We keep getting asked for the same thing by the automation teams of plants that build their own inspection and dispensing lines: a linear motor gantry stage that they bolt to their own granite bed and hang their own tool on. Cabinet, drives and guard are theirs. Travel is 1000 x 1000 mm with 30 kg of tool, whose centre of gravity can sit 100 mm ahead of the mounting face. They want 2 m/s, and 8 m/s² fully loaded wherever the tool is, with a full-length move about every ten seconds. It should come back to a point within 2 µm. The halls are clean, at 18 to 28 °C.

The bed leaves us 2150 mm across and 1800 mm deep, including everything that moves, and 550 mm of height. Work 1100 wide and 130 high has to pass between the sides and under the beam. The bed has M10 inserts, drilled to our plan. The stage arrives assembled and goes on by hoist in one lift, so keep it under 350 kg and make sure nothing slides about on the truck. If an axis runs away at full speed with the motors still pushing, it must stop without wrecking itself. Their maintenance people also want to change a motor or a cable without taking the beam off.

Count on 40 a year. We're a machine shop, so we can't cast or mould anything for this. Keep in mind that nothing a metre and a half long fits on our mills; long pieces have to go over the router and the surface grinder.

The designer's answer:

**What the moves and the crash demand**

1. **Moving mass.** The beam with its axis comes to about 106 kg: backing plate 31, base 29, rail 16, magnet track 17, tray 8, and small pieces. Two side carriages at an estimated 19 kg, the tool carriage at 15, chains at 4 and the payload bring Y to about 193 kg. X moves 45 kg.

2. **Worst place.** With the tool at one end of its travel, that side carries 74 + 45 × 1257/1514 = 111 kg. At 8 m/s² it needs 890 N.

**Two driven sides, one module three times**

3. **A motor on each side.** One motor of this size would give only 1170/193 = 6.1 m/s², and would push off centre. Two give 1170/111 = 10.5 m/s² at the worse side. A full-length move takes 0.5 s of acceleration and braking, so every 10 s it costs 890 × √0.05 = 199 N, against 262 N rated.

4. **Ironless coils.** An iron-core motor would cog and pull hard on the guides. Here an 8 mm blade runs between two magnet rows with 0.75 mm of air on each side.

5. **One module for all axes.** Base, rail, blocks, motor, scale and stops are alike on Y1, Y2 and X, so 40 stages need 120 bases. The left module is the right one turned half round.

6. **One size 45 rail per module.** On the beam, the tool's weight twists the carriage: 294 N × (100 + 46) mm = 43 N·m, or about 480 N on each side of a block over the 45 mm rail. Two smaller rails would spread this better, but need a second ground seat held parallel. The blocks stand 316 mm apart.

**A low beam that still clears the work**

7. **The X module stands on the beam's front.** Laid on top, it would put the tool plate above the beam and the payload on an arm. The rail sits 325 mm above the bed, so the tool plate's lower edge, at 210, passes 2 mm over the feet. One gusset stands at the outer edge of each foot, beyond the tool plate's reach.

8. **Backing plate 200 x 34.5 mm, aluminium.** Standing on edge it has I = 34.5 × 200³/12 = 23 million mm⁴. Tool carriage and payload at mid-span bend it by about 0.02 mm, without counting the base bolted to it.

**A beam that grows on a bed that hardly does**

9. **One solid end, one flexible end.** Between its feet the beam grows 1472 × 23.6e-6 = 0.035 mm/K. Squared at 20 °C, it is 0.28 mm longer at 28 °C. Two solid ends would force that into the guides. The left end therefore stands on two spring steel leaves, 0.5 mm thick with 16 mm free. At 0.28 mm they see 3 × 193,000 × 0.5 × 0.28/16² = 317 MPa. Pins stop them at 0.5 mm, where they see 565 MPa.

10. **Leaves clamped by friction.** Each edge has ten M5 screws at 9 N·m, about 9 kN apiece. At a friction of 0.12 on one face, two leaves hold some 22 kN. The leaves are ground to the riser's 40 mm, so both ends stand level.

**Stopping when control is lost**

11. **Shock absorbers under every carriage.** Limit switches trip 2 mm past the stroke, bumpers meet at 5 mm and stop within 25 mm more. The worst Y bumper takes ½ × 111 × 2² + 1170 × 0.025 = 251 J, at an estimated 13 kN. X takes 119 J. Each is rated 340 J. Dowels in holder and stop block take the shear.

**Position and cables**

12. **Optical scale on each base.** It has 20 µm pitch, read to 0.1 µm. The head is set on a shim and tightened through a window in its hanger. A board beside it carries two normally closed limit switches.

13. **Chains.** The left one carries the lines of Y1 and X, and a second takes those of X along the beam. Both bend at 131 mm. Y2 has two narrow chains that keep the power cable away from the encoder's. Their 51 mm radius is only 7.5 times the power cable's diameter, so the cable must be rated for it.

14. **Plugs at both ends of each chain.** A cable, coil or read head changes alone. The Y coils hang on six screws outside the beam's feet. With two track sections at one end taken off, a coil slides out sideways there and the beam stays in place. For the X coil the two middle sections come off instead, and it slides out downward. No key reaches the last three screw holes of X's track, over the beam's feet, so these stay empty, and the outer sections hang on their other five and six screws.

**Making it**

- Bases: sawn 6061 extrusion, routed, with underside and seats ground; holes in a jig.
- Backing plate: sawn bar, front ground, drilled in a jig.
- Carriage plates, feet, riser, gussets, holders and stops: milled 6061.
- Trays, chain shelf and low plate: laser-cut 10 mm plate, tapped in a jig.
- Leaves: laser-cut hard strip, long edges ground as a pair.
- Shipping locks: laser-cut steel, bent and zinc plated.
- Plug clamps: PA12 printed from powder. Cable saddles: milled acetal.
- Bought: rails, blocks, motors, scales, heads, shock absorbers, chains, connectors and eyes.

**Assembly and service**

1. Screw the floor trays under the two bases, then fit rails, blocks, tracks, stops and scales.
2. Build each carriage on the bench. The right one gets its riser, foot and low chain plate now, because their screws enter from below. Lower the carriages onto the blocks and hang the read heads from outside.
3. On the left, screw down the flexure's foot, clamp the leaves, and set the foot plate on them.
4. Bolt on the beam with its finished X axis and tray, and square it.
5. Fit the other chain brackets, chains, cables and earth wires.
6. For transport, lock each carriage at mid stroke and screw in the eyes. Lift with upright slings from a spreader.
7. On the bed, park the locks on the beam's tray and remove the eyes, which bar the last 110 mm of each stroke. Then set the second base parallel by running the gantry, and tighten it last.

**Check against the brief**

- Travel 1000 x 1000 mm: met, with the eyes out.
- Payload 30 kg, 100 mm ahead: met, about 480 N on each side of a block, where catalogues rate size 45 at over 50 kN.
- 2 m/s: met by the motor's rating of 2 m/s; its maker has yet to confirm 890 N at that speed on 320 V.
- 8 m/s² anywhere: met, 10.5 in Y at the worst place and 26 in X.
- Full-length move every 10 s: met, 199 N against 262 N before friction, of which 100 N would add only 2 N.
- Return within 2 µm: to be tested at a steady temperature. Missed while the hall warms or cools, since 0.1 K alone changes the beam's length by 3.5 µm. For that the tool needs a sensor that finds marks on the work, and the control must correct X and Y by them; this takes time from the cycle, and its accuracy has to be tested. The sensor's kind, its place and its cable's way through the chains are still to be worked out, and the model doesn't have it.
- 18 to 28 °C: met for the beam, 0.28 mm of the flexure's 0.5 mm, which leaves 6 K for the motors' heat. Not shown for the bases, which would grow 0.30 mm on the granite: whether they slip or bend the rails has to be worked out before release.
- 2150 across: met, 1937. 1800 deep: met, about 1635 swept to the hard stops. 550 high: met, 498 over the beam's chain.
- Work 1100 x 130: met, 1284 between the carriages and 155 under the tray's arms.
- 350 kg, one lift, carriages held: met, 163 moving + 2 × 62 for bases, rails and magnets + 14 for floor trays = about 300 kg by estimate, and a few kg of small pieces. At 0.8 g on the truck each Y lock takes 640 N, about 100 MPa of its steel's 235.
- Runaway: met on the bumpers' energy, 251 J of 340 J, but not yet at the flexure's joint. Whether the dowels hold is to be worked out and tested. The beam's mass sits high and also tips the flexure's joint: roughly 11 kN × 0.14 m = 1.5 kN·m, where the screws' friction alone gives about 0.8. That joint needs larger screws and pins through the leaves before release, since M6 screws alone would give only about 1.2, and then a test. Squareness must be checked after such a stop.
- Motor or cable change with the beam on: met for cables and coils; a coil needs two track sections off first. Met for the outer magnet sections of X too, provided that the motor's maker confirms before release that their ends may stay free. They see at most 1170/5 = 234 N a screw, and an M6 at 10 N·m holds about 8.3 kN × 0.12 = 1.0 kN by friction.
- M10 bed inserts: met, two rows of counterbored holes in each base.
- 40 a year with nothing cast or moulded in the shop, long pieces off the mills: met.

Weak spots:
- The beam joint is stiff in yaw. An error of 0.2 mm between the sides costs each motor an estimated 415 N, so the drives must stop both there.
- There are no brakes. After a power loss the buyer's cabinet must short the motors through resistors, and Y may still run on about 0.7 m by estimate, so the guard must stay locked until it stands. This stays open until the buyer agrees to both.
- Scatter of the pieces may use an estimated 0.44 mm of the coil's 0.75 mm of air.
- The guides have only their wipers, which suits clean halls.

design.py (build123d, millimetres) builds the pieces and their assembly, and ends with product, the parts list, where each made piece names the folder of its shop programs. Its other words: bodies: what moves as one, the first standing still; joins: how the copies of a body hold; joints: a tree, each at 0 in the pose drawn; after: joints that move first; stops: copies that meet at the end of a range; loops: pins that close a linkage; followers: pushed along until they touch; cables: drawn only; order: each copy with the way it comes from, and how far; show: about six seconds of the product at work; stands: false if it is held, hung or bolted down; mounted: what a wall, door or bench holds; comes_out: pulls right out; carries: the load of its use; yearly: how many are made in a year; spec: the ratings, loads, sizes and flows of such a product; drives: what moves each axis; tools: tool points with their payload. Part 1 of 3:

FILE: design.py
"""H-type linear motor XY gantry, 1000 x 1000 mm of travel, 30 kg of payload.

All three axes are one module: base, rail, magnet track, scale, stops and carriage.
A module's own frame has x across (outward), y along and z up from the underside of its base,
with the origin under the middle of the rail.
"""
import math
from functools import cache
from typing import NamedTuple

from build123d import *


# ---------------------------------------------------------------- layout
TRAVEL = 1000
OVERTRAVEL = 5  # to the bumpers, each way
LIMIT_AT = TRAVEL / 2 + 2  # the limit switches trip here
BUMPER_STROKE = 25
STROKE = TRAVEL / 2 + OVERTRAVEL + BUMPER_STROKE
RAIL_SPAN = 1514
X_RAIL_Z = 325
PAYLOAD_KG = 30

# ---------------------------------------------------------------- standard sizes
PITCH = {3: 0.5, 4: 0.7, 5: 0.8, 6: 1, 8: 1.25, 10: 1.5, 12: 1.75, 25: 1.5}
TAP_DRILL = {3: 2.5, 4: 3.3, 5: 4.2, 6: 5, 8: 6.8, 10: 8.5, 12: 10.2, 25: 23.5}
CLEARANCE = {3: 3.4, 4: 4.5, 5: 5.5, 6: 6.6, 8: 9, 10: 11, 12: 14}  # ISO 273; 14 as in the rail
COUNTERBORE = {3: 6.5, 5: 9.5, 6: 11, 8: 15, 10: 17.5, 12: 20}
CAP_HEAD = {3: 5.5, 4: 7, 5: 8.5, 6: 10, 8: 13, 10: 16, 12: 18}  # ISO 4762
CAP_KEY = {3: 2.5, 4: 3, 5: 4, 6: 5, 8: 6, 10: 8, 12: 10}
FLAT_HEAD = {4: 9, 5: 11.2, 6: 13.4, 8: 17.9}  # ISO 10642
BUTTON_HEAD = {3: (5.7, 1.65), 5: (9.5, 2.75), 6: (10.5, 3.3)}  # ISO 7380
FLANGE_D, FLANGE_T = 6.9, 0.7  # ISO 7380-2, M3
LOW_KEY = {3: 2, 4: 2.5, 5: 3, 6: 4, 8: 5}
HEAD_SUNK = 0.2
DOWEL_D, DOWEL_L = 8, 20  # ISO 2338
PRESS, SLIP = -0.02, 0.03  # reamed sizes beside the dowel's
REAM_STOCK, REAM_RUNOUT = 0.2, 0.6
LEAD_IN = 0.5
DRILL_POINT = 118

# ---------------------------------------------------------------- module: base and rail
BASE_L = 1575
BASE_IN, BASE_OUT = -103, 45
BASE_CORNER = 5
STEP_X, LEDGE_Z = -73.5, 27  # the track stands on the ledge, against the step
LAND_Z, SEAT_Z, FLANK_Z = 57, 50, 44
RAIL_W, RAIL_H, RAIL_PITCH, RAIL_HOLES_N, RAIL_BORE = 45, 38, 105, 15, 17  # ISO 12090 size 45
RAIL_FLANK = [(21.5, 0), (22.5, 1), (22.5, 9), (16.5, 14), (16.5, 21), (22.5, 27), (22.5, 33), (17.5, RAIL_H)]
RAIL_TOP = SEAT_Z + RAIL_H
BED_ROWS = (-51, 33)
GRID = 87.5
BED_PITCH_A, BED_PITCH_B = 178, 2 * GRID  # two interleaved bolt patterns
BASE_DOWEL_Y, DOWEL_SLOT = 6.5 * RAIL_PITCH, 2  # one dowel sits in a hole, the other in a slot
EARTH_Y, EARTH_Z = -350, 13
TONGUE_YS = (-670, -397, 397, 670)  # the floor tray's tongues reach into pockets under the base
TONGUE_L, TONGUE_W, TONGUE_CORNER, TONGUE_PLAY, TONGUE_SCREWS = 40, 22, 5, 1, 20

# ---------------------------------------------------------------- module: ball blocks
BLOCK_W, BLOCK_H, BLOCK_L, BLOCK_GROUND = 86, 60, 97, 9.5  # size 45, low and slim
BLOCK_SCREWS, BLOCK_THREAD = 60, 17
BLOCK_CAP_L, CAP_SCREWS = 21, [(-33, 35), (33, 35)]
BLOCK_PLAY = 0.04
BLOCK_Y = 158
BLOCK_TOP = SEAT_Z + BLOCK_H

# ---------------------------------------------------------------- module: ironless motor
MOTOR_RATED, MOTOR_PEAK, TOP_SPEED = 262, 1170, 2000
MAGNET_PERIOD = 53
TRACK_W, TRACK_H, TRACK_PERIODS, TRACK_SECTIONS = 34.3, 80, 7, 4
TRACK_L = TRACK_PERIODS * MAGNET_PERIOD
TRACK_SEAM = 0.4
TRACK_SHIFT = 24
YOKE_T, SPACER_H = 7, 16
MAGNET_W, MAGNET_H = 23, 59
BLADE_T, AIR_GAP = 8, 0.75
TRACK_SCREW_Z = 7
RATING_PLATE = (89, 26, 2)
COIL_X = STEP_X - TRACK_W / 2
COIL_Y, COIL_L = 20, 440
COIL_BAR_W, COIL_BAR_H, COIL_ROWS = 36, 13, 25
COIL_BAR_Z = LEDGE_Z + TRACK_H + 1
BLADE_H = 61
GLAND_XS, GLAND_L = {"power": -6, "hall": 4}, 5  # the coil's leads leave the end of its bar
GLAND_Z = COIL_BAR_Z + COIL_BAR_H / 2
DUCT_Y, DUCT_W, DUCT_END = -232, 13, 50  # they cross over the rail beyond the ball block in a duct under the plate
CLIP_X, CLIP_Y, CLIP_SCREW_X = 60, -150, 48.5  # and run back beside it through a clip
CLIP_D, CLIP_W, CLIP_T = 12, 10, 1.2

# ---------------------------------------------------------------- module: carriage plate
PLATE_L, PLATE_IN, PLATE_OUT, PLATE_T, PLATE_CORNER = 482, -115, 66, 24, 10
PLATE_TOP = BLOCK_TOP + PLATE_T
RIB_IN, RIB_OUT, RIB_H = COIL_X + COIL_BAR_W / 2, -BLOCK_W / 2, 2  # the coil and the blocks bear against this rib
LIP_T = PLATE_TOP - COIL_BAR_Z - COIL_BAR_H
USER_ROWS = (-60, 45)
TAB_W, TAB_OUT, TAB_T, TAB_ROOT = 188, 110, 16, 5.5  # root radius
TAB_SCREWS = 130
TOOL_DOWELS = [(52, 0), (-7, -41)]

# ---------------------------------------------------------------- module: stops, lifting eyes and shipping lock
STOP_X, STOP_Y, STOP_W, STOP_L, STOP_H, STOP_CORNER = -54.5, 746, 20, 48, 38, 3
STOP_SCREWS = 24
BUMPER_X, BUMPER_Z = -57.5, 83  # hydraulic shock absorbers under the carriage
BUMPER_D, BUMPER_L, BUMPER_FLATS, BUMPER_SEAT = 25, 110, 23, 30  # M25 x 1.5
ROD_D, ROD_GUIDE, ROD_HEAD_D, ROD_HEAD_L = 8, 10, 17, 7
BUMPER_FRONT = STOP_Y - STOP_L / 2 - ROD_HEAD_L - STROKE
HOLDER_L = 2 * (BUMPER_FRONT - BUMPER_L + BUMPER_SEAT)
HOLDER_W, HOLDER_H, HOLDER_SCREWS, SET_SCREWS, SET_SCREW_L = 29, 44, 44, 184, 6
HOLDER_Z = BLOCK_TOP - RIB_H - HOLDER_H
LOCK_W, LOCK_T, LOCK_BEND, LOCK_EDGE, LOCK_SCREWS = 40, 6, 8, 12, 20
# A base takes the lock at either end of its carriage, so that both Y locks stand in front, clear of the beam's tray.
LOCK_Y, LOCK_WEB = 292, 40  # its screw in the base, and from there to its upright
EYE_X, EYE_Y = -48, 638
EYE_D, EYE_WIRE, EYE_Z, EYE_COLLAR, EYE_SHANK = 50, 7.5, 31, 22, 20

# ---------------------------------------------------------------- module: encoder and limit switches
SCALE_L, SCALE_W, SCALE_T, SCALE_Z = 1252, 28, 4, 29
TAPE_W, TAPE_T, TAPE_Z = 8, 0.3, 35
CLAMP_L, CLAMP_T, CLAMP_SCREW_Y, CLAMP_SCREWS = 34, 2, 598, 14
CLAMP_Y = (SCALE_L - CLAMP_L) / 2
SCALE_SLOT = 4  # between centres: under one end clamp the spar has slots, under the other round holes
SENSOR_Y, SENSOR_Z = 38, 21
FLAG_L, FLAG_W, FLAG_T = 40, 8, 2
FLAG_LEAD = 1.5  # a Hall switch trips this far before its magnet's edge
FLAG_Y = LIMIT_AT + SENSOR_Y + FLAG_LEAD + FLAG_L / 2
HEAD_L, HEAD_H, HEAD_TOP, HEAD_OUT, HEAD_GAP = 44, 20, 47, 74, 0.8
HEAD_SCREW_X, HEAD_SCREWS, HEAD_LEAD_X, HEAD_GLAND = 61, 30, 70, 8
HANGER_L, HANGER_IN, HANGER_WEB, HANGER_TOP, HANGER_FOOT = 96, 50, 56, 90, 13
HANGER_LAP, LAP_SCREWS = 10, 76
HANGER_NOTCH, HANGER_SCREW_X, HANGER_SCREWS = 52, 58, 54
BRIDGE_T, WINDOW_W = 6, 44  # a key reaches the head's screws through the window
BOARD_T, BOARD_TOP, BOARD_FOOT, BOARD_NOTCH_TOP = 1.6, 79, 15, 49
BOARD_SCREWS = [(y, z) for y in (-37, 37) for z in (33, 55)]
BOARD_PLUG = (43, 69)

# ---------------------------------------------------------------- beam and its feet
STACK, STACK_X, STACK_CORNER = 172, -21, 2
RISER_H, FOOT_H = 40, 34
STACK_SCREWS = [(x, y) for x in (-36, 36) for y in (-65, 65)]
STACK_DOWELS = [(0, -35), (0, 35)]
FOOT_Z = PLATE_TOP + RISER_H
GUSSET_Z = FOOT_Z + FOOT_H
GUSSET_T, GUSSET_H, GUSSET_TOE, GUSSET_LAND = 30, 147, 4, 5
NOTCH_Y, NOTCH_W, NOTCH_Z = -25, 22, 16
GUSSET_X = (STACK - GUSSET_T) / 2
GUSSET_SCREWS, GUSSET_BACK_SCREWS = (12, 52), (51, 114)
FOOT_BACK_SCREWS, FOOT_BACK_DOWEL, FOOT_BACK_Z = (-61, 10), -20, 19
SPARE_HOLES = [(-76, -78), (-76, -53)]
FLEXURE_FRONT, FLEXURE_BACK, FLEXURE_NOSE = -119, 85, -78
TABLE_T, FLEXURE_GAP = 12, 1
TABLE_HOLES_X = 35
FLEXURE_STOPS = [(0, -65), (0, 65)]
LEAF_T, LEAF_X, LEAF_L, LEAF_Y, LEAF_RELIEF = 0.5, 76, 152, 5, 1
LEAF_SCREWS = (-70, -59, -27.5, -16.5, -5.5, 5.5, 16.5, 27.5, 59, 70)  # the gaps pass the screws of the flexure's foot
BAR_T, BAR_H = STACK / 2 - LEAF_X - LEAF_T, TABLE_T  # flush with the foot plate
BEAM_H, BEAM_T, BEAM_Z = 200, 34.5, 170  # 35 bar with its front ground
FOOT_X = RAIL_SPAN / 2 + STACK_X
BEAM_L = 2 * FOOT_X + STACK
BEAM_Y = STACK / 2

# ---------------------------------------------------------------- trays, chain brackets and plugs
TRAY_T, TRAY_LIFT = 10, 0.5  # the floor trays stay clear of the bed
TRAY_TOP = TRAY_LIFT + TRAY_T
WIDE_TRAY, WIDE_LANE, WIDE_HOLES = 193, 116, 71
NARROW_TRAY, NARROW_LANE, NARROW_HOLES = 140, 81.5, 27.5
NARROW_END_X, NARROW_END_Y = 50, (746, 760)
TRAY_ROWS = 17
TRAY_SCREW_X, TRAY_SCREW_Y = (60, 155), (-777, -219, 219, 777)
ARM_W, ARM_T, ARM_L, ARM_SCREWS, TRAY_RISE = 20, 15, 210, (9, 26), 5
POST_T, POST_FRONT, POST_BACK = 20, -100, 88
POST_SCREWS, SHELF_SCREWS = (-76, 0, 76), (-76, -6, 64)
SHELF_T = 10
TOP_PLATE_L, TOP_SLOT = 362, 20
TOP_GRIP = 6.5  # under the button heads in the slots: over one diameter, so that the screws keep their preload
TOP_ROWS, TOP_PITCH, TOP_ODD_HOLE = (76, 129), 26, (-58, 205)
LOW_IN, LOW_OUT, LOW_FRONT, LOW_BACK = 46, 177, -70, 98
LOW_EAR, LOW_CUT = 74, -54  # under the chain the front edge is cut back, to clear its bend
LOW_SCREW_X, LOW_SCREWS = 56, (-60, 60, 88)
LOW_TIE_X, LOW_TIE_Y = (74, 124), (77, 89)
SADDLE_L, SADDLE_W, SADDLE_H = 92, 16, 12
SADDLE_X = (-5 * GRID, -2 * GRID)
PLUG_CLAMP_L, PLUG_CLAMP_W, PLUG_CLAMP_H, PLUG_SCREWS = 100, 14, 13, 88
NARROW_PLUGS, WIDE_PLUGS, BEAM_PLUGS = (88, 107), [(142, -107), (88, -290)], (WIDE_LANE, 660)  # plug clamps on the trays
LOW_PLUGS, POST_PLUGS, TOP_PLUGS = (124, 66), (30, 80), (TOP_ODD_HOLE[0], TOP_ODD_HOLE[1] + PLUG_SCREWS / 2)  # and on the carriages
LOCK_PARKS = [(40, y) for y in (150, 300, 450)]  # on the beam's tray
LINES = {"power": 6.8, "hall": 5, "encoder": 5, "limit": 4}  # cable diameters
LANE_PITCH = 14
BEND, BEND_OUT = 3, 13  # a fixed cable's radius in diameters, and how far it turns beyond a plate's edge
LEAD_Z, LEAD_YS = 87, {"power": -68, "hall": -56, "encoder": -11}  # where the leads turn in under a carriage
EARTH_D, EARTH_LANE, EARTH_X = 4, 58, -780  # the beam's earth wire
NARROW_EARTH, WIDE_EARTHS = (42, 150), [(53, -130), (53, -100)]  # the floor trays' earth screws
STRAP_X, STRAP_Z, STRAP_TRAY = -720, 235, 46  # the earth wire from the beam to its tray
LUG_L, LUG_T, LUG_BARREL = 17, 0.8, 6


class Plug(NamedTuple):
    """The sizes of a closed in-line plug and its socket, from the middle of the grip."""
    thread: int
    body: float
    nut: float
    tail: float
    front: float
    lap: float  # of the plug in the socket
    seat: float  # its place across the clamp


PLUGS = {"power": Plug(17, 20, 22, 22, 30, 8, seat=27), "hall": Plug(12, 14, 15, 20, 24, 7, seat=5),
         "encoder": Plug(12, 14, 15, 20, 24, 7, seat=-15), "limit": Plug(8, 10, 11, 16, 19, 5, seat=-31)}
PLUG_PITCH, PLUG_WALL, PLUG_KEY, PLUG_FLAT, PLUG_PLAY = 1, 1.5, 1, 1.5, 0.2


class Chain(NamedTuple):
    """An energy chain. Its frame has x from the fixed end toward the bend, and the origin on the fixed end's pin."""
    pitch: float
    height: float
    width: float  # of one lane
    lanes: int
    wall: float
    pin: float
    bar: float  # crossbar, along the chain
    bar_t: float
    swing: float  # degrees between two links
    radius: float
    links: int
    anchor: float  # from an end's pin to its screws
    screws: float
    screw: int
    lift: float  # of the upper run above its bracket
    teeth: int


LARGE = Chain(pitch=58, height=51, width=142, lanes=1, wall=4.5, pin=12, bar=24, bar_t=4, swing=30, radius=131, links=19,
              anchor=22, screws=WIDE_HOLES, screw=5, lift=2, teeth=8)
# Two narrow chains run side by side as one of two lanes
SMALL = Chain(pitch=26.6, height=26, width=48, lanes=2, wall=2.2, pin=9, bar=11, bar_t=2.5, swing=32, radius=51, links=30,
              anchor=22, screws=48, screw=4, lift=2.5, teeth=3)
CHAIN_PLAY, CHAIN_SEAM = 0.2, 1.5
SMALL_ANCHOR_Y = 30

SHELF_TOP = TRAY_TOP + 2 * LARGE.radius - LARGE.lift
TOP_PLATE_Z = X_RAIL_Z + TAB_OUT
TOOL_FACE_Y = BEAM_Y - PLATE_TOP
X_TRAY_Y, X_TRAY_TOP = BEAM_Y + BEAM_T, BEAM_Z + TRAY_RISE + TRAY_T
TRAY_X = RAIL_SPAN / 2 + BASE_OUT
PLATE_X = RAIL_SPAN / 2 + PLATE_OUT
SHELF_W = TRAY_X + WIDE_TRAY - PLATE_X

RIGHT = Pos(RAIL_SPAN / 2, 0, 0)
LEFT = Pos(-RAIL_SPAN / 2, 0, 0) * Rot(0, 0, 180)
CROSS = Pos(0, BEAM_Y, X_RAIL_Z) * Rot(90, 0, 0) * Rot(0, 0, 90)
MODULES = [RIGHT, LEFT, CROSS]
LEFT_CHAIN = Pos(-TRAY_X - WIDE_LANE, -LARGE.anchor, TRAY_TOP + LARGE.height / 2) * Rot(0, 0, -90)
CROSS_CHAIN = Pos(LARGE.anchor, X_TRAY_Y + WIDE_LANE, X_TRAY_TOP + LARGE.height / 2)
RIGHT_CHAIN = Pos(TRAY_X + NARROW_LANE, SMALL_ANCHOR_Y - SMALL.anchor, TRAY_TOP + SMALL.height / 2) * Rot(0, 0, -90)
ENDS = (-1, 1)
NORMALS = {"+X": (1, 0, 0), "-X": (-1, 0, 0), "+Y": (0, 1, 0), "-Y": (0, -1, 0), "+Z": (0, 0, 1), "-Z": (0, 0, -1)}


# ================================================================ sketches and holes
def spaced(count, pitch, middle=0):
    return [middle + (k - (count - 1) / 2) * pitch for k in range(count)]


def grid(xs, ys):
    return [(x, y) for x in xs for y in ys]


def oblong(x0, x1, y0, y1, radius=0):
    return [(x0, y0, radius), (x1, y0, radius), (x1, y1, radius), (x0, y1, radius)]


def centred(length, width, radius=0):
    return oblong(-length / 2, length / 2, -width / 2, width / 2, radius)


def bevelled(x0, x1, y0, y1, cut, radius=0):
    """An oblong with its corners cut off."""
    return [(x, y, radius) for x, y in ((x0, y0 + cut), (x0 + cut, y0), (x1 - cut, y0), (x1, y0 + cut),
                                        (x1, y1 - cut), (x1 - cut, y1), (x0 + cut, y1), (x0, y1 - cut))]


def outline(corners):
    """A sketch through corners (x, y, radius), counterclockwise."""
    with BuildSketch(mode=Mode.PRIVATE) as sketch:
        Polygon(*[corner[:2] for corner in corners], align=None)
        for x, y, radius in corners:
            if radius:
                fillet(sketch.vertices().sort_by_distance((x, y, 0))[0], radius)
    return sketch.sketch


def pad(corners, z0, z1, mode=Mode.ADD):
    """Extrudes an outline from z0 to z1."""
    extrude(Plane.XY.offset(z0) * outline(corners), amount=z1 - z0, dir=(0, 0, 1), mode=mode)


def turned(section):
    """A solid of revolution about z through points (radius, z)."""
    with BuildPart(mode=Mode.PRIVATE) as body:
        with BuildSketch(Plane.XZ):
            Polygon(*section, align=None)
        revolve(axis=Axis.Z)
    return body.part


class Holes(NamedTuple):
    """Like holes in one face. Points are the two coordinates that lie in the face, in the order x, y, z."""
    kind: str  # tapped, clearance or reamed
    size: float
    face: str
    level: float
    points: list
    depth: float
    through: bool = False
    counterbore: float = 0
    countersunk: bool = False

    @property
    def mouths(self):
        k = "XYZ".index(self.face[1])
        return [(*point[:k], self.level, *point[k:]) for point in self.points]

    @property
    def drill(self):
        if self.kind == "reamed":
            return round(self.size - REAM_STOCK, 1)
        return (TAP_DRILL if self.kind == "tapped" else CLEARANCE)[self.size]

    @property
    def drill_depth(self):
        if self.through:
            return self.depth
        return self.depth + (3 * PITCH[self.size] if self.kind == "tapped" else REAM_RUNOUT)

    @property
    def point(self):
        return self.drill / 2 / math.tan(math.radians(DRILL_POINT / 2))

    @property
    def mouth(self):
        """Diameter of the countersink or lead-in, if there is one."""
        if self.countersunk:
            return FLAT_HEAD[self.size] + 2 * HEAD_SUNK
        return self.size + 2 * LEAD_IN if self.kind == "reamed" else 0

    def section(self):
        r = (self.drill if self.kind == "clearance" else self.size) / 2
        if self.counterbore:
            wide = COUNTERBORE[self.size] / 2
            top = [(wide, 0), (wide, -self.counterbore), (r, -self.counterbore)]
        elif self.mouth:
            top = [(self.mouth / 2, 0), (r, r - self.mouth / 2)]
        else:
            top = [(r, 0)]
        if self.through:
            return [(0, 0), *top, (r, -self.depth), (0, -self.depth)]
        core = self.drill / 2
        return [(0, 0), *top, (r, -self.depth), (core, -self.depth), (core, -self.drill_depth), (0, -self.drill_depth - self.point)]

    def places(self, below=0):
        return [Plane(origin=mouth, z_dir=NORMALS[self.face]).location * Pos(0, 0, -below) for mouth in self.mouths]

    def seats(self, *frames):
        """Where the screws or dowels of these holes sit, for a piece at each of the frames."""
        below = DOWEL_L / 2 if self.kind == "reamed" else self.counterbore or HEAD_SUNK * self.countersunk
        return [frame * place for frame in frames for place in self.places(below)]


def tapped(size, face, level, points, depth, through=False):
    return Holes("tapped", size, face, level, points, depth, through)


def clearance(size, face, level, points, depth, counterbore=0, countersunk=False):
    return Holes("clearance", size, face, level, points, depth, True, counterbore, countersunk)


def reamed(fit, face, level, points, size=DOWEL_D, through=0):
    return Holes("reamed", size + fit, face, level, points, through or DOWEL_L / 2 + (2 if fit == SLIP else 0), bool(through))


def drill(*patterns):
    for holes in patterns:
        cutter = turned(holes.section())
        with Locations(*holes.places()):
            add(cutter, mode=Mode.SUBTRACT)


# ================================================================ module: made pieces
RAIL_YS = spaced(RAIL_HOLES_N, RAIL_PITCH)
BED_YS_A, BED_YS_B = spaced(9, BED_PITCH_A), spaced(8, BED_PITCH_B)
TRACK_YS = spaced(TRACK_SECTIONS, TRACK_L, TRACK_SHIFT)
TRACK_SCREW_YS = spaced(TRACK_PERIODS, MAGNET_PERIOD)
SCALE_SCREWS = grid((-CLAMP_SCREW_Y, CLAMP_SCREW_Y), spaced(2, CLAMP_SCREWS, SCALE_Z))
BASE_SECTION = [(BASE_IN, 0), (BASE_OUT, 0), (BASE_OUT, FLANK_Z), (RAIL_W / 2, FLANK_Z), (RAIL_W / 2, SEAT_Z), (-RAIL_W / 2, SEAT_Z),
                (-RAIL_W / 2, LAND_Z), (STEP_X, LAND_Z), (STEP_X, LEDGE_Z), (BASE_IN, LEDGE_Z)]


def bed_holes(ys):
    return [clearance(10, "+Z", LAND_Z, grid(BED_ROWS[:1], ys), LAND_Z, counterbore=14),
            clearance(10, "+Z", FLANK_Z, grid(BED_ROWS[1:], ys), FLANK_Z, counterbore=11)]


BED_HOLES = bed_holes(BED_YS_A + BED_YS_B)
BASE_EARTH = tapped(5, "-X", BASE_IN, [(EARTH_Y, EARTH_Z)], 11)
BASE_DOWEL = reamed(SLIP, "-Z", 0, [(0, -BASE_DOWEL_Y)])
STOP_DOWELS = reamed(PRESS, "+Z", LAND_Z, grid([STOP_X], (-STOP_Y, STOP_Y)))
TONGUE_POINTS = [(-TONGUE_W / 2, middle + y) for middle in TONGUE_YS for y in spaced(2, TONGUE_SCREWS)]  # from the base's flank
POCKET_IN, POCKET_L, POCKET_CORNER = BASE_OUT - TONGUE_W - TONGUE_PLAY, TONGUE_L + 2 * TONGUE_PLAY, TONGUE_CORNER + TONGUE_PLAY
BASE_HOLES = [
    tapped(12, "+Z", SEAT_Z, grid([0], RAIL_YS), 22),
    tapped(12, "+Z", LAND_Z, grid([EYE_X], (-EYE_Y, EYE_Y)), 23),
    tapped(8, "+Z", LAND_Z, [(STOP_X, end * STOP_Y + y) for end in ENDS for y in spaced(2, STOP_SCREWS)], 15),
    tapped(8, "+Z", LAND_Z, grid(USER_ROWS[:1], (-LOCK_Y, LOCK_Y)), 16),
    tapped(6, "-X", STEP_X, [(middle + y, LEDGE_Z + TRACK_SCREW_Z) for middle in TRACK_YS for y in TRACK_SCREW_YS], 11.5),
    tapped(6, "-Z", TRAY_TOP, [(BASE_OUT + x, y) for x, y in TONGUE_POINTS], 12),
    tapped(3, "+X", BASE_OUT, SCALE_SCREWS, 7),
    BASE_EARTH, BASE_DOWEL, STOP_DOWELS,
]


def pocket_plan(middle):
    """A pocket for a tray's tongue, open toward the flank."""
    near, far = spaced(2, POCKET_L, middle)
    return [(BASE_OUT + TONGUE_W, far, 0), (POCKET_IN, far, POCKET_CORNER), (POCKET_IN, near, POCKET_CORNER), (BASE_OUT + TONGUE_W, near, 0)]


def make_base():
    """The rail lies against the land's shoulder; the seat is a size 45 rail's, M12 at 105."""
    with BuildPart() as base:
        with BuildSketch(Plane.XZ):
            Polygon(*BASE_SECTION, align=None)
        extrude(amount=BASE_L / 2, both=True)
        uprights = base.edges().filter_by(Axis.Z).group_by(Axis.X)
        fillet(uprights[0] + uprights[1] + uprights[-1], BASE_CORNER)
        for middle in TONGUE_YS:
            pad(pocket_plan(middle), 0, TRAY_TOP, Mode.SUBTRACT)
        with BuildSketch():
            with Locations((0, BASE_DOWEL_Y)):
                SlotCenterToCenter(DOWEL_SLOT, BASE_DOWEL.size, rotation=90)
        extrude(amount=BASE_DOWEL.depth, mode=Mode.SUBTRACT)
        drill(*BED_HOLES, *BASE_HOLES)
    return base.part


# carriage plates: z = 0 is the outer face
PLATE_PLAN = bevelled(PLATE_IN, PLATE_OUT, -PLATE_L / 2, PLATE_L / 2, PLATE_CORNER, 2)
TOOL_PLAN = [*PLATE_PLAN[:4], (PLATE_OUT, -TAB_W / 2, TAB_ROOT), (TAB_OUT, -TAB_W / 2, 1), (TAB_OUT, TAB_W / 2, 1),
             (PLATE_OUT, TAB_W / 2, TAB_ROOT), *PLATE_PLAN[4:]]
PLATE_DEEP = PLATE_T + RIB_H
TAB_STEP = PLATE_OUT + TAB_ROOT + 0.5
COIL_SCREWS = grid(spaced(2, COIL_ROWS, COIL_X), spaced(5, 2 * MAGNET_PERIOD, COIL_Y))
USER_YS = spaced(6, GRID)
BLOCK_TAPS = grid(spaced(2, BLOCK_SCREWS), spaced(2, BLOCK_SCREWS))
BLOCK_HOLES = clearance(10, "+Z", 0, [(x, end * BLOCK_Y + y) for end in ENDS for x, y in BLOCK_TAPS], PLATE_T, counterbore=11)
COIL_HOLES = clearance(6, "+Z", 0, COIL_SCREWS, LIP_T, counterbore=7)
# The beam's feet cover the middle holes, so a Y coil hangs on the outer six and comes off with the beam in place.
OUTER_COIL_HOLES, MIDDLE_COIL_HOLES = (COIL_HOLES._replace(points=[(x, y) for x, y in COIL_SCREWS if (abs(y) > STACK / 2) == outer]) for outer in (True, False))
HANGER_HOLES = clearance(6, "+Z", 0, grid([HANGER_SCREW_X], spaced(2, HANGER_SCREWS)), PLATE_T, counterbore=10)
STACK_HOLES = clearance(8, "-Z", -PLATE_DEEP, [(STACK_X + x, y) for x, y in STACK_SCREWS], PLATE_DEEP, counterbore=11)
PLATE_DOWELS = reamed(PRESS, "+Z", 0, [(STACK_X + x, y) for x, y in STACK_DOWELS])
HOLDER_DOWEL = reamed(PRESS, "-Z", -PLATE_DEEP, [(BUMPER_X, 0)])
PLATE_HOLES = [
    BLOCK_HOLES, COIL_HOLES, HANGER_HOLES, HOLDER_DOWEL,
    tapped(8, "+Z", 0, grid(USER_ROWS, USER_YS), PLATE_DEEP, through=True),
    tapped(8, "-Z", -PLATE_DEEP, grid([BUMPER_X], spaced(2, HOLDER_SCREWS)), 14),
    tapped(4, "-Z", -PLATE_T, [(CLIP_SCREW_X, CLIP_Y)], 10),
]
Y_PLATE_HOLES = [
    *PLATE_HOLES, STACK_HOLES, PLATE_DOWELS,
    tapped(6, "-Z", -PLATE_T, grid([LOW_SCREW_X], LOW_SCREWS), 12),
    tapped(6, "+X", PLATE_OUT, grid(POST_SCREWS, [-PLATE_T / 2]), 14),
]
TOOL_PLATE_HOLES = [
    *PLATE_HOLES,
    reamed(SLIP, "+Z", 0, TOOL_DOWELS, size=6),
    tapped(6, "+X", TAB_OUT, grid(spaced(2, TAB_SCREWS), [-TAB_T / 2]), 16),
]


def relieve_plate():
    """Takes the underside down for the coil's bar, its leads and the blocks."""
    pad(oblong(PLATE_IN, RIB_IN, -PLATE_L / 2, PLATE_L / 2), -PLATE_DEEP, -LIP_T, Mode.SUBTRACT)
    pad(oblong(RIB_OUT, TAB_OUT, -PLATE_L / 2, PLATE_L / 2), -PLATE_DEEP, -PLATE_T, Mode.SUBTRACT)
    with BuildSketch(Plane.XY.offset(-PLATE_DEEP), mode=Mode.PRIVATE) as duct:
        with Locations(((COIL_X + DUCT_END) / 2, DUCT_Y)):
            SlotCenterToCenter(DUCT_END - COIL_X, DUCT_W)
    extrude(duct.sketch, amount=PLATE_DEEP - LIP_T, mode=Mode.SUBTRACT)


def make_carriage_plate():
    """Takes two size 45 blocks, four M10 on 60 x 60 each."""
    with BuildPart() as plate:
        with BuildSketch():
            add(outline(PLATE_PLAN))
        extrude(amount=-PLATE_DEEP)
        relieve_plate()
        drill(*Y_PLATE_HOLES)
    return plate.part


def make_tool_plate():
    """The carriage plate with a tab for the chain's bracket; twelve M8 and two dowel holes take the tool."""
    with BuildPart() as plate:
        with BuildSketch():
            add(outline(TOOL_PLAN))
        extrude(amount=-PLATE_DEEP)
        relieve_plate()
        pad(oblong(TAB_STEP, TAB_OUT, -TAB_W / 2, TAB_W / 2), -PLATE_T, -TAB_T, Mode.SUBTRACT)
        drill(*TOOL_PLATE_HOLES)
    return plate.part


STOP_PLAN = bevelled(-STOP_W / 2, STOP_W / 2, -STOP_L / 2, STOP_L / 2, STOP_CORNER)
STOP_HOLES = [clearance(8, "+Z", STOP_H, grid([0], spaced(2, STOP_SCREWS)), STOP_H, counterbore=11), reamed(SLIP, "-Z", 0, [(0, 0)])]


def make_stop_block():
    with BuildPart() as stop:
        with BuildSketch():
            add(outline(STOP_PLAN))
        extrude(amount=STOP_H)
        drill(*STOP_HOLES)
    return stop.part


HOLDER_PLAN = centred(HOLDER_W, HOLDER_L, 1)
HOLDER_WALL = BUMPER_Z - HOLDER_Z - BUMPER_D / 2
HOLDER_BOLTS = clearance(8, "-Z", 0, grid([0], spaced(2, HOLDER_SCREWS)), HOLDER_H, counterbore=11)
SET_TAPS = tapped(5, "-Z", 0, grid([0], spaced(2, SET_SCREWS)), HOLDER_WALL + 1, through=True)
HOLDER_HOLES = [HOLDER_BOLTS, SET_TAPS, reamed(SLIP, "+Z", HOLDER_H, [(0, 0)]),
                *[tapped(BUMPER_D, face, end * HOLDER_L / 2, [(0, BUMPER_Z - HOLDER_Z)], BUMPER_SEAT + 4) for face, end in (("-Y", -1), ("+Y", 1))]]


def make_bumper_holder():
    """Hangs under the carriage, with a bumper screwed into each end and locked by a set screw."""
    with BuildPart() as holder:
        with BuildSketch():
            add(outline(HOLDER_PLAN))
        extrude(amount=HOLDER_H)
        drill(*HOLDER_HOLES)
    return holder.part


# The lock's own frame has its origin under its foot, between the screws; its upper leg points to -y.
LOCK_RISE, LOCK_REACH = PLATE_TOP - LAND_Z, LOCK_Y - USER_YS[-1]
LOCK_SECTION = [(LOCK_EDGE, 0, 0), (LOCK_EDGE, LOCK_T, 0), (LOCK_T - LOCK_WEB, LOCK_T, LOCK_BEND), (LOCK_T - LOCK_WEB, LOCK_RISE + LOCK_T, LOCK_BEND + LOCK_T),
                (-LOCK_REACH - LOCK_EDGE, LOCK_RISE + LOCK_T, 0), (-LOCK_REACH - LOCK_EDGE, LOCK_RISE, 0), (-LOCK_WEB, LOCK_RISE, LOCK_BEND),
                (-LOCK_WEB, 0, LOCK_BEND + LOCK_T)]
LOCK_HOLES = [clearance(8, "+Z", z + LOCK_T, grid(spaced(2, LOCK_SCREWS), [y]), LOCK_T) for y, z in ((0, 0), (-LOCK_REACH, LOCK_RISE))]


def make_shipping_lock():
    """For transport it ties a carriage at mid stroke to its base, one screw in each. At work it is parked on the beam's tray."""
    with BuildPart() as lock:
        with BuildSketch(Plane.YZ):
            add(outline(LOCK_SECTION))
        extrude(amount=LOCK_W / 2, both=True)
        drill(*LOCK_HOLES)
    return lock.part


def arch(half, foot, top, notch, notch_top, outer, inner):
    """An upturned U about x = 0."""
    return [(-half, foot, outer), (-notch / 2, foot, outer), (-notch / 2, notch_top, inner), (notch / 2, notch_top, inner),
            (notch / 2, foot, outer), (half, foot, outer), (half, top, outer), (-half, top, outer)]


# The hanger, its block and its board lie flat in their own frame: x against the module's y, y up, z toward the scale.
HANGER = Location(Plane(origin=(PLATE_OUT, 0, 0), x_dir=(0, -1, 0), z_dir=(-1, 0, 0)))
HANGER_T, WEB_T = PLATE_OUT - HANGER_IN, PLATE_OUT - HANGER_WEB
LAP_POINTS = grid(spaced(2, LAP_SCREWS), [HANGER_TOP - HANGER_LAP / 2])
HANGER_BLOCK_PLAN = oblong(-HANGER_L / 2, HANGER_L / 2, HANGER_TOP - HANGER_LAP, BLOCK_TOP, 1)
HANGER_BLOCK_TAPS = [tapped(4, "+Z", HANGER_T, LAP_POINTS, HANGER_T - WEB_T, through=True),
                     tapped(6, "+Y", BLOCK_TOP, grid(spaced(2, HANGER_SCREWS), [PLATE_OUT - HANGER_SCREW_X]), 13)]


def make_hanger_block():
    """Stays under the carriage; its rebate locates the hanger."""
    with BuildPart() as block:
        with BuildSketch():
            add(outline(HANGER_BLOCK_PLAN))
        extrude(amount=HANGER_T)
        pad(oblong(-HANGER_L / 2, HANGER_L / 2, HANGER_TOP - HANGER_LAP, HANGER_TOP), 0, WEB_T, Mode.SUBTRACT)
        drill(*HANGER_BLOCK_TAPS)
    return block.part


HANGER_PLAN = arch(HANGER_L / 2, HANGER_FOOT, HANGER_TOP, HANGER_NOTCH, HEAD_TOP, 1, 3.5)
LAP_HOLES = clearance(4, "-Z", 0, LAP_POINTS, WEB_T)
WINDOW_PLAN = oblong(-WINDOW_W / 2, WINDOW_W / 2, HEAD_TOP + BRIDGE_T, HANGER_TOP - HANGER_LAP, 3.5)
HEAD_POINTS = grid(spaced(2, HEAD_SCREWS), [PLATE_OUT - HEAD_SCREW_X])
# Holes for M4 round the M3 screws give the head 0.75 each way across its gap, and 2.8 degrees of yaw. Those above them pass a driver.
HEAD_HANGER_HOLES = [LAP_HOLES, tapped(3, "+Z", WEB_T, BOARD_SCREWS, WEB_T, through=True), clearance(4, "-Y", HEAD_TOP, HEAD_POINTS, BRIDGE_T),
                     clearance(4, "+Y", HANGER_TOP, HEAD_POINTS, HANGER_LAP)]


def make_head_hanger():
    """Carries the read head and the limit board. The head is set on a shim while it reads, and tightened through the window."""
    with BuildPart() as hanger:
        with BuildSketch():
            add(outline(HANGER_PLAN))
            add(outline(WINDOW_PLAN), mode=Mode.SUBTRACT)
        extrude(amount=WEB_T)
        drill(*HEAD_HANGER_HOLES)
    return hanger.part


BOARD_PLAN = arch(HANGER_L / 2, BOARD_FOOT, BOARD_TOP, HANGER_NOTCH, BOARD_NOTCH_TOP, 1, 2)
BOARD_HOLE = 3.2


def make_limit_board():
    """Two Hall switches, one on each leg, see the magnets at the ends of the stroke. Its outputs are normally closed."""
    with BuildPart() as board:
        with BuildSketch():
            add(outline(BOARD_PLAN))
            with Locations(*BOARD_SCREWS):
                Circle(BOARD_HOLE / 2, mode=Mode.SUBTRACT)
        extrude(amount=BOARD_T)
    return board.part


CLAMP_PLAN = centred(CLAMP_L, SCALE_W, 5)
CLAMP_HOLES = [clearance(3, "+Z", CLAMP_T, grid([CLAMP_SCREW_Y - CLAMP_Y], spaced(2, CLAMP_SCREWS)), CLAMP_T)]


def make_scale_clamp():
    with BuildPart() as clamp:
        with BuildSketch():
            add(outline(CLAMP_PLAN))
        extrude(amount=CLAMP_T)
        drill(*CLAMP_HOLES)
    return clamp.part


# ================================================================ beam and feet: made pieces
STACK_PLAN = centred(STACK, STACK, STACK_CORNER)
RISER_HOLES = [clearance(8, "+Z", RISER_H, STACK_SCREWS, RISER_H), reamed(SLIP, "+Z", RISER_H, STACK_DOWELS, through=RISER_H)]


def make_riser():
    """The right end of the beam stands solid on this."""
    with BuildPart() as riser:
        with BuildSketch():
            add(outline(STACK_PLAN))
        extrude(amount=RISER_H)
        drill(*RISER_HOLES)
    return riser.part


FLEXURE_H = RISER_H - TABLE_T - FLEXURE_GAP
LEAF_YS = [LEAF_Y + y for y in LEAF_SCREWS]
RELIEF_RADIUS = 5.5
FLEXURE_PLAN = [(-STACK / 2, FLEXURE_FRONT, STACK_CORNER), (STACK / 2, FLEXURE_FRONT, STACK_CORNER), (STACK / 2, FLEXURE_NOSE, 1),
                (LEAF_X, FLEXURE_NOSE, RELIEF_RADIUS), (LEAF_X, FLEXURE_BACK, 1), (-LEAF_X, FLEXURE_BACK, 1), (-LEAF_X, FLEXURE_NOSE, RELIEF_RADIUS),
                (-STACK / 2, FLEXURE_NOSE, 1)]
FLEXURE_SCREWS = clearance(8, "+Z", FLEXURE_H, grid([STACK_X - x for x in USER_ROWS], USER_YS[2:4]), FLEXURE_H, counterbore=14)
LEAF_TAPS = [tapped(5, face, side * LEAF_X, grid(LEAF_YS, [BAR_H / 2]), 13) for face, side in (("-X", -1), ("+X", 1))]
FLEXURE_PINS = reamed(PRESS, "+Z", FLEXURE_H, FLEXURE_STOPS)
FLEXURE_HOLES = [FLEXURE_SCREWS, FLEXURE_PINS, reamed(SLIP, "-Z", 0, STACK_DOWELS), *LEAF_TAPS]
RELIEF_PLAN = [(LEAF_X - LEAF_RELIEF, FLEXURE_NOSE, RELIEF_RADIUS), (STACK, FLEXURE_NOSE, 0), (STACK, STACK, 0), (LEAF_X - LEAF_RELIEF, STACK, 0)]


def make_flexure_foot():
    """Its flanks stand back above the clamp faces, so that the leaves can lean either way."""
    with BuildPart() as foot:
        with BuildSketch():
            add(outline(FLEXURE_PLAN))
        extrude(amount=FLEXURE_H)
        with BuildSketch(Plane.XY.offset(BAR_H)):
            add(outline(RELIEF_PLAN))
            mirror(about=Plane.YZ)
        extrude(amount=FLEXURE_H - BAR_H, mode=Mode.SUBTRACT)
        drill(*FLEXURE_HOLES)
    return foot.part


TABLE_SCREWS = clearance(8, "-Z", 0, STACK_SCREWS, TABLE_T, countersunk=True)
TABLE_HOLES = [TABLE_SCREWS, reamed(SLIP, "+Z", TABLE_T, STACK_DOWELS, through=TABLE_T), clearance(DOWEL_D, "+Z", TABLE_T, FLEXURE_STOPS, TABLE_T),
               tapped(8, "+Z", TABLE_T, grid(spaced(2, 2 * TABLE_HOLES_X), [-STACK / 2]), TABLE_T, through=True), *LEAF_TAPS]


def make_flexure_table():
    """Carries the left end of the beam on the two leaves. The foot's pins stop it 0.5 each way, at 565 MPa in the leaves."""
    with BuildPart() as table:
        with BuildSketch():
            add(outline(FLEXURE_PLAN))
        extrude(amount=TABLE_T)
        drill(*TABLE_HOLES)
    return table.part


LEAF_PLAN = centred(LEAF_L, RISER_H)
LEAF_ROWS = spaced(2, RISER_H - BAR_H)
LEAF_HOLES = [clearance(5, "+Z", LEAF_T, grid(LEAF_SCREWS, LEAF_ROWS), LEAF_T)]


def make_flexure_leaf():
    """Lets the beam grow with heat. Ground to the riser's height, it stands on the carriage, and the foot plate stands on it."""
    with BuildPart() as leaf:
        with BuildSketch():
            add(outline(LEAF_PLAN))
        extrude(amount=LEAF_T)
        drill(*LEAF_HOLES)
    return leaf.part


BAR_HOLES = [clearance(5, "+Z", BAR_T, grid(LEAF_SCREWS, [0]), BAR_T, counterbore=5)]


def make_clamp_bar():
    """Holds a leaf by friction, also when the bumpers stop the gantry: faces dry, screws of class 12.9 at 9 N m."""
    with BuildPart() as bar:
        with BuildSketch():
            Rectangle(LEAF_L, BAR_H)
        extrude(amount=BAR_T)
        drill(*BAR_HOLES)
    return bar.part


FOOT_DOWELS = reamed(PRESS, "-Z", 0, STACK_DOWELS)


def gusset_screws(side):
    return clearance(8, "-Z", 0, grid([side * GUSSET_X], GUSSET_SCREWS), FOOT_H, counterbore=9)


def foot_dowel(side):
    return reamed(PRESS, "+Y", STACK / 2, [(side * FOOT_BACK_DOWEL, FOOT_BACK_Z)])


def foot_holes(side):
    return [tapped(8, "-Z", 0, STACK_SCREWS, 18), FOOT_DOWELS, gusset_screws(side), foot_dowel(side),
            tapped(8, "+Y", STACK / 2, [(side * x, FOOT_BACK_Z) for x in FOOT_BACK_SCREWS], 18),
            tapped(5, "+Z", FOOT_H, [(side * x, y) for x, y in SPARE_HOLES], 10)]


def make_right_foot_plate():
    with BuildPart() as foot:
        with BuildSketch():
            add(outline(STACK_PLAN))
        extrude(amount=FOOT_H)
        drill(*foot_holes(1))
    return foot.part


def make_left_foot_plate():
    with BuildPart() as foot:
        add(mirror(make_right_foot_plate(), about=Plane.YZ, mode=Mode.PRIVATE))
    return foot.part


# The gusset lies flat in its own frame: x runs back toward the beam, y up.
GUSSET_SLOPE = (GUSSET_H - GUSSET_TOE) / (STACK - GUSSET_LAND)
NOTCH_FRONT, NOTCH_BACK = spaced(2, NOTCH_W, NOTCH_Y)
GUSSET_PLAN = [(-STACK / 2, 0, 0), (STACK / 2, 0, 0), (STACK / 2, GUSSET_H, 0), (STACK / 2 - GUSSET_LAND, GUSSET_H, 0),
               (NOTCH_BACK, GUSSET_TOE + GUSSET_SLOPE * (NOTCH_BACK + STACK / 2), 0), (NOTCH_BACK, NOTCH_Z, 10), (NOTCH_FRONT, NOTCH_Z, 10),
               (NOTCH_FRONT, GUSSET_TOE + GUSSET_SLOPE * (NOTCH_FRONT + STACK / 2), 0.5), (-STACK / 2, GUSSET_TOE, 0)]
GUSSET_HOLES = [tapped(8, "-Y", 0, grid(GUSSET_SCREWS, [GUSSET_T / 2]), 18), tapped(8, "+X", STACK / 2, grid(GUSSET_BACK_SCREWS, [GUSSET_T / 2]), 18)]


def make_gusset():
    with BuildPart() as gusset:
        with BuildSketch():
            add(outline(GUSSET_PLAN))
        extrude(amount=GUSSET_T)
        drill(*GUSSET_HOLES)
    return gusset.part


# backing plate: y = 0 is its front face, z = 0 its lower edge
FOOT_ROW = FOOT_Z + FOOT_BACK_Z - BEAM_Z
BEAM_SCREWS = clearance(8, "+Y", BEAM_T, [point for side in ENDS for point in (
    *[(side * (FOOT_X + x), FOOT_ROW) for x in FOOT_BACK_SCREWS],
    *[(side * (FOOT_X + GUSSET_X), GUSSET_Z + z - BEAM_Z) for z in GUSSET_BACK_SCREWS])], BEAM_T)
BEAM_DOWELS = reamed(PRESS, "-Y", 0, grid((-BASE_DOWEL_Y, BASE_DOWEL_Y), [X_RAIL_Z - BEAM_Z]))
BEAM_EARTH = tapped(5, "+Y", BEAM_T, [(EARTH_X, SHELF_TOP + LARGE.bar_t + EARTH_D - BEAM_Z), (STRAP_X, STRAP_Z - BEAM_Z)], 11)
BEAM_HOLES = [BEAM_SCREWS, BEAM_DOWELS, BEAM_EARTH,
              tapped(10, "-Y", 0, grid(BED_YS_B, [X_RAIL_Z + x - BEAM_Z for x in BED_ROWS]), 20),
              reamed(SLIP, "-Y", 0, [(side * (FOOT_X + FOOT_BACK_DOWEL), FOOT_ROW) for side in ENDS]),
              tapped(6, "-Z", 0, grid(TRAY_SCREW_Y, ARM_SCREWS), 14)]


def make_backing_plate():
    with BuildPart() as beam:
        with BuildSketch(Plane.YZ):
            Rectangle(BEAM_T, BEAM_H, align=Align.MIN)
        extrude(amount=BEAM_L / 2, both=True)
        drill(*BEAM_HOLES)
    return beam.part


# ================================================================ cable carriers: made pieces
def plug_taps(face, level, centres, depth, through=True):
    """For plug clamps that lie along x."""
    return tapped(5, face, level, [(x + step, y) for x, y in centres for step in spaced(2, PLUG_SCREWS)], depth, through)


def tongued(width):
    """The plan of a floor tray; x = 0 lies against the base's flank."""
    plan = oblong(0, width, -BASE_L / 2, BASE_L / 2, 3)
    for middle in reversed(TONGUE_YS):
        near, far = spaced(2, TONGUE_L, middle)
        plan += [(0, far, TONGUE_PLAY), (-TONGUE_W, far, TONGUE_CORNER), (-TONGUE_W, near, TONGUE_CORNER), (0, near, TONGUE_PLAY)]
    return plan


TRAY_YS = spaced(TRAY_ROWS, GRID)
TONGUE_HOLES = clearance(6, "-Z", 0, TONGUE_POINTS, TRAY_T, countersunk=True)
TRAY_SCREWS = clearance(5, "+Z", TRAY_T, [(x, y) for y in TRAY_SCREW_Y for x in TRAY_SCREW_X], TRAY_T, countersunk=True)
WIDE_GRID = tapped(5, "+Z", TRAY_T, grid(spaced(3, WIDE_HOLES / 2, WIDE_LANE), TRAY_YS), TRAY_T, through=True)
WIDE_PLAN = tongued(WIDE_TRAY)
WIDE_TRAY_HOLES = [TRAY_SCREWS, WIDE_GRID, TONGUE_HOLES, plug_taps("+Z", TRAY_T, WIDE_PLUGS, TRAY_T), tapped(5, "+Z", TRAY_T, WIDE_EARTHS, TRAY_T, through=True)]


def make_wide_tray():
    with BuildPart() as tray:
        with BuildSketch():
            add(outline(WIDE_PLAN))
        extrude(amount=TRAY_T)
        drill(*WIDE_TRAY_HOLES)
    return tray.part


BEAM_TRAY_PLAN = oblong(0, WIDE_TRAY, -BASE_L / 2, BASE_L / 2, 3)
BEAM_TRAY_HOLES = [TRAY_SCREWS, WIDE_GRID, plug_taps("+Z", TRAY_T, [BEAM_PLUGS], TRAY_T), tapped(5, "+Z", TRAY_T, [(STRAP_TRAY, -STRAP_X)], TRAY_T, through=True),
                   tapped(8, "+Z", TRAY_T, [(x + step, y) for x, y in LOCK_PARKS for step in spaced(2, LOCK_SCREWS)], TRAY_T, through=True)]


def make_beam_tray():
    with BuildPart() as tray:
        with BuildSketch():
            add(outline(BEAM_TRAY_PLAN))
        extrude(amount=TRAY_T)
        drill(*BEAM_TRAY_HOLES)
    return tray.part


NARROW_PLAN = tongued(NARROW_TRAY)
NARROW_TRAY_HOLES = [
    TONGUE_HOLES, plug_taps("+Z", TRAY_T, [NARROW_PLUGS], TRAY_T),
    tapped(5, "+Z", TRAY_T, [*grid(spaced(2, NARROW_HOLES, NARROW_LANE), TRAY_YS), NARROW_EARTH], TRAY_T, through=True),
    tapped(4, "+Z", TRAY_T, grid(spaced(2, SMALL.screws, NARROW_LANE), [SMALL_ANCHOR_Y]), TRAY_T, through=True),
    clearance(4, "+Z", TRAY_T, grid(spaced(2, NARROW_END_X, NARROW_LANE), [end * y for end in ENDS for y in NARROW_END_Y]), TRAY_T),
]

def make_narrow_tray():
    with BuildPart() as tray:
        with BuildSketch():
            add(outline(NARROW_PLAN))
        extrude(amount=TRAY_T)
        drill(*NARROW_TRAY_HOLES)
    return tray.part


ARM_PLAN = oblong(1, ARM_L, -ARM_W / 2, ARM_W / 2, 2)
ARM_HOLES = [clearance(6, "-Z", 0, grid(ARM_SCREWS, [0]), ARM_T, counterbore=7),
             tapped(5, "-Z", 0, [(BEAM_T + x, 0) for x in TRAY_SCREW_X], ARM_T + TRAY_RISE, through=True)]


def make_tray_arm():
    """Reaches back from under the backing plate and carries the beam's tray."""
    with BuildPart() as arm:
        with BuildSketch():
            add(outline(ARM_PLAN))
        extrude(amount=ARM_T + TRAY_RISE)
        pad(oblong(0, BEAM_T, -ARM_W / 2, ARM_W / 2), ARM_T, ARM_T + TRAY_RISE, Mode.SUBTRACT)
        drill(*ARM_HOLES)
    return arm.part


# The post lies flat in its own frame: x runs back, y up from the carriage's underside.
POST_H = SHELF_TOP - SHELF_T - BLOCK_TOP
POST_PLAN = oblong(POST_FRONT, POST_BACK, 0, POST_H, 1)
POST_HOLES = [clearance(6, "-Z", 0, grid(POST_SCREWS, [PLATE_T / 2]), POST_T, counterbore=7),
              plug_taps("-Z", 0, [POST_PLUGS], 11, through=False),
              tapped(6, "+Y", POST_H, grid(SHELF_SCREWS, [POST_T / 2]), 15)]


def make_chain_post():
    with BuildPart() as post:
        with BuildSketch():
            add(outline(POST_PLAN))
        extrude(amount=POST_T)
        drill(*POST_HOLES)
    return post.part


SHELF_PLAN = oblong(-SHELF_W, 0, POST_FRONT, POST_BACK, 3)
SHELF_HOLES = [clearance(6, "+Z", SHELF_T, grid([-POST_T / 2], SHELF_SCREWS), SHELF_T, countersunk=True),
               tapped(5, "+Z", SHELF_T, grid(spaced(2, LARGE.screws, PLATE_X - TRAY_X - WIDE_LANE), [0]), SHELF_T, through=True)]


def make_chain_shelf():
    """Carries the moving end of the left chain."""
    with BuildPart() as shelf:
        with BuildSketch():
            add(outline(SHELF_PLAN))
        extrude(amount=SHELF_T)
        drill(*SHELF_HOLES)
    return shelf.part


TOP_PLAN = oblong(-TAB_W / 2, TAB_W / 2, 0, TOP_PLATE_L, 2)
TOP_SCREWS = clearance(6, "+Z", SHELF_T, grid(spaced(2, TAB_SCREWS), [TAB_T / 2]), SHELF_T, counterbore=SHELF_T - TOP_GRIP)
TOP_HOLES = [tapped(5, "+Z", SHELF_T, [*grid(spaced(6, TOP_PITCH), TOP_ROWS), *grid(TOP_PLUGS[:1], spaced(2, PLUG_SCREWS, TOP_PLUGS[1])),
                                       *grid([0], spaced(2, LARGE.screws, X_TRAY_Y + WIDE_LANE - TOOL_FACE_Y))], SHELF_T, through=True)]


def make_top_plate():
    """Reaches over the beam to the moving end of its chain; the slots line the chain up with its tray."""
    with BuildPart() as plate:
        with BuildSketch():
            add(outline(TOP_PLAN))
        extrude(amount=SHELF_T)
        for width, depth in ((COUNTERBORE[6], TOP_SCREWS.counterbore), (CLEARANCE[6], SHELF_T)):
            with BuildSketch(Plane.XY.offset(SHELF_T)):
                with Locations(*[(x, y + TOP_SLOT / 2) for x, y in TOP_SCREWS.points]):
                    SlotCenterToCenter(TOP_SLOT, width, rotation=90)
            extrude(amount=-depth, mode=Mode.SUBTRACT)
        drill(*TOP_HOLES)
    return plate.part


LOW_NOTCH = HANGER_L / 2 + 1
LOW_PLAN = [(LOW_IN, LOW_FRONT, 2), (LOW_EAR, LOW_FRONT, 2), (LOW_EAR, LOW_CUT, 3), (LOW_OUT, LOW_CUT, 5), (LOW_OUT, LOW_BACK, 5), (LOW_IN, LOW_BACK, 2),
            (LOW_IN, LOW_NOTCH, 2), (PLATE_OUT + 2, LOW_NOTCH, 3), (PLATE_OUT + 2, -LOW_NOTCH, 3), (LOW_IN, -LOW_NOTCH, 2)]
LOW_HOLES = [clearance(6, "-Z", 0, grid([LOW_SCREW_X], LOW_SCREWS), SHELF_T, countersunk=True), plug_taps("-Z", 0, [LOW_PLUGS], SHELF_T),
             tapped(4, "-Z", 0, [*grid(spaced(2, SMALL.screws, BASE_OUT + NARROW_LANE), [SMALL_ANCHOR_Y]), *grid(LOW_TIE_X, LOW_TIE_Y)], SHELF_T, through=True)]


def make_low_plate():
    """Carries the moving end of the right chain, and straddles the head's hanger."""
    with BuildPart() as plate:
        with BuildSketch():
            add(outline(LOW_PLAN))
        extrude(amount=SHELF_T)
        drill(*LOW_HOLES)
    return plate.part


GROOVES = dict(zip(LINES, spaced(len(LINES), -LANE_PITCH)))
SADDLE_PLAN = centred(SADDLE_L, SADDLE_W, 2)
SADDLE_PLAY, SADDLE_SQUEEZE = 0.4, 0.3
SADDLE_SCREWS = (WIDE_HOLES, 3 * TOP_PITCH)  # its slots suit the holes of the trays and of the top plate


def saddle_screws(spacing):
    return clearance(5, "+Z", SADDLE_H, grid(spaced(2, spacing), [0]), SADDLE_H)


def make_cable_saddle():
    """Clamps the four lines of an axis side by side."""
    near, far = (spacing / 2 for spacing in SADDLE_SCREWS)
    with BuildPart() as saddle:
        with BuildSketch():
            add(outline(SADDLE_PLAN))
            with GridLocations(near + far, 0, 2, 1):
                SlotCenterToCenter(far - near, CLEARANCE[5], mode=Mode.SUBTRACT)
        extrude(amount=SADDLE_H)
        for line, d in LINES.items():
            half = (d + SADDLE_PLAY) / 2
            pad(oblong(GROOVES[line] - half, GROOVES[line] + half, -SADDLE_W / 2, SADDLE_W / 2), 0, d - SADDLE_SQUEEZE, Mode.SUBTRACT)
    return saddle.part


PLUG_CLAMP_HOLES = clearance(5, "-Z", 0, grid(spaced(2, PLUG_SCREWS), [0]), PLUG_CLAMP_H)


def make_plug_clamp():
    """Two of these, face to face, shut round the connectors of an axis; flats keep those from turning."""
    with BuildPart() as half:
        pad(centred(PLUG_CLAMP_L, PLUG_CLAMP_W, 2), 0, PLUG_CLAMP_H)
        with BuildSketch(Plane.XZ):
            for plug in PLUGS.values():
                with Locations((plug.seat, PLUG_CLAMP_H)):
                    Circle(plug.body / 2 + PLUG_PLAY)
                with Locations((plug.seat, PLUG_CLAMP_H - plug.body / 2 + PLUG_FLAT)):
                    Rectangle(plug.body, 2 * PLUG_FLAT, align=(Align.CENTER, Align.MAX), mode=Mode.SUBTRACT)
        extrude(amount=PLUG_CLAMP_W / 2, both=True, mode=Mode.SUBTRACT)
        drill(PLUG_CLAMP_HOLES)
    return half.part


# ================================================================ bought parts
def rail_section(play=0, crown=0):
    flank = [(x + play, z) for x, z in RAIL_FLANK[:-1]] + [(RAIL_FLANK[-1][0] + play, RAIL_H)]
    flank += [(flank[-1][0], RAIL_H + crown)] if crown else []
    return flank + [(-x, z) for x, z in reversed(flank)]


RAIL_HOLES = clearance(12, "+Z", RAIL_H, grid([0], RAIL_YS), RAIL_H, counterbore=RAIL_BORE)


def make_rail():
    with BuildPart() as rail:
        with BuildSketch(Plane.XZ):
            Polygon(*rail_section(), align=None)
        extrude(amount=BASE_L / 2, both=True)
        drill(RAIL_HOLES)
    return rail.part


BLOCK_THREADS = [tapped(10, "+Z", BLOCK_H, BLOCK_TAPS, BLOCK_THREAD), tapped(3, "-Y", -BLOCK_L / 2, CAP_SCREWS, 9), tapped(3, "+Y", BLOCK_L / 2, CAP_SCREWS, 9)]
CAP_HOLES = clearance(3, "-Y", -BLOCK_CAP_L, CAP_SCREWS, BLOCK_CAP_L, counterbore=3.5)


def make_ball_block():
    """Its balls are left out."""
    with BuildPart() as block:
        with BuildSketch(Plane.XZ):
            add(outline(oblong(-BLOCK_W / 2, BLOCK_W / 2, BLOCK_GROUND, BLOCK_H, 1)))
            Polygon(*rail_section(BLOCK_PLAY, BLOCK_PLAY), align=None, mode=Mode.SUBTRACT)
        extrude(amount=BLOCK_L / 2, both=True)
        drill(*BLOCK_THREADS)
    return block.part


def make_block_end_cap():
    """Ball return, wiper and grease nipple."""
    with BuildPart() as cap:
        with BuildSketch(Plane.XZ):
            add(outline(oblong(1 - BLOCK_W / 2, BLOCK_W / 2 - 1, BLOCK_GROUND, BLOCK_H - 1, 3)))
            Polygon(*rail_section(0.2, 0.2), align=None, mode=Mode.SUBTRACT)
        extrude(amount=BLOCK_CAP_L)
        with BuildSketch(Plane.XZ.offset(BLOCK_CAP_L)):
            with Locations((0, (RAIL_H + BLOCK_H) / 2)):
                RegularPolygon(5, 6)
        extrude(amount=4)
        with BuildSketch(Plane.XZ.offset(BLOCK_CAP_L + 4)):
            with Locations((0, (RAIL_H + BLOCK_H) / 2)):
                Circle(3)
        extrude(amount=5)
        drill(CAP_HOLES)
    return cap.part


TRACK_HOLES = clearance(6, "-X", -TRACK_W, grid(TRACK_SCREW_YS, [TRACK_SCREW_Z]), TRACK_W, counterbore=9)
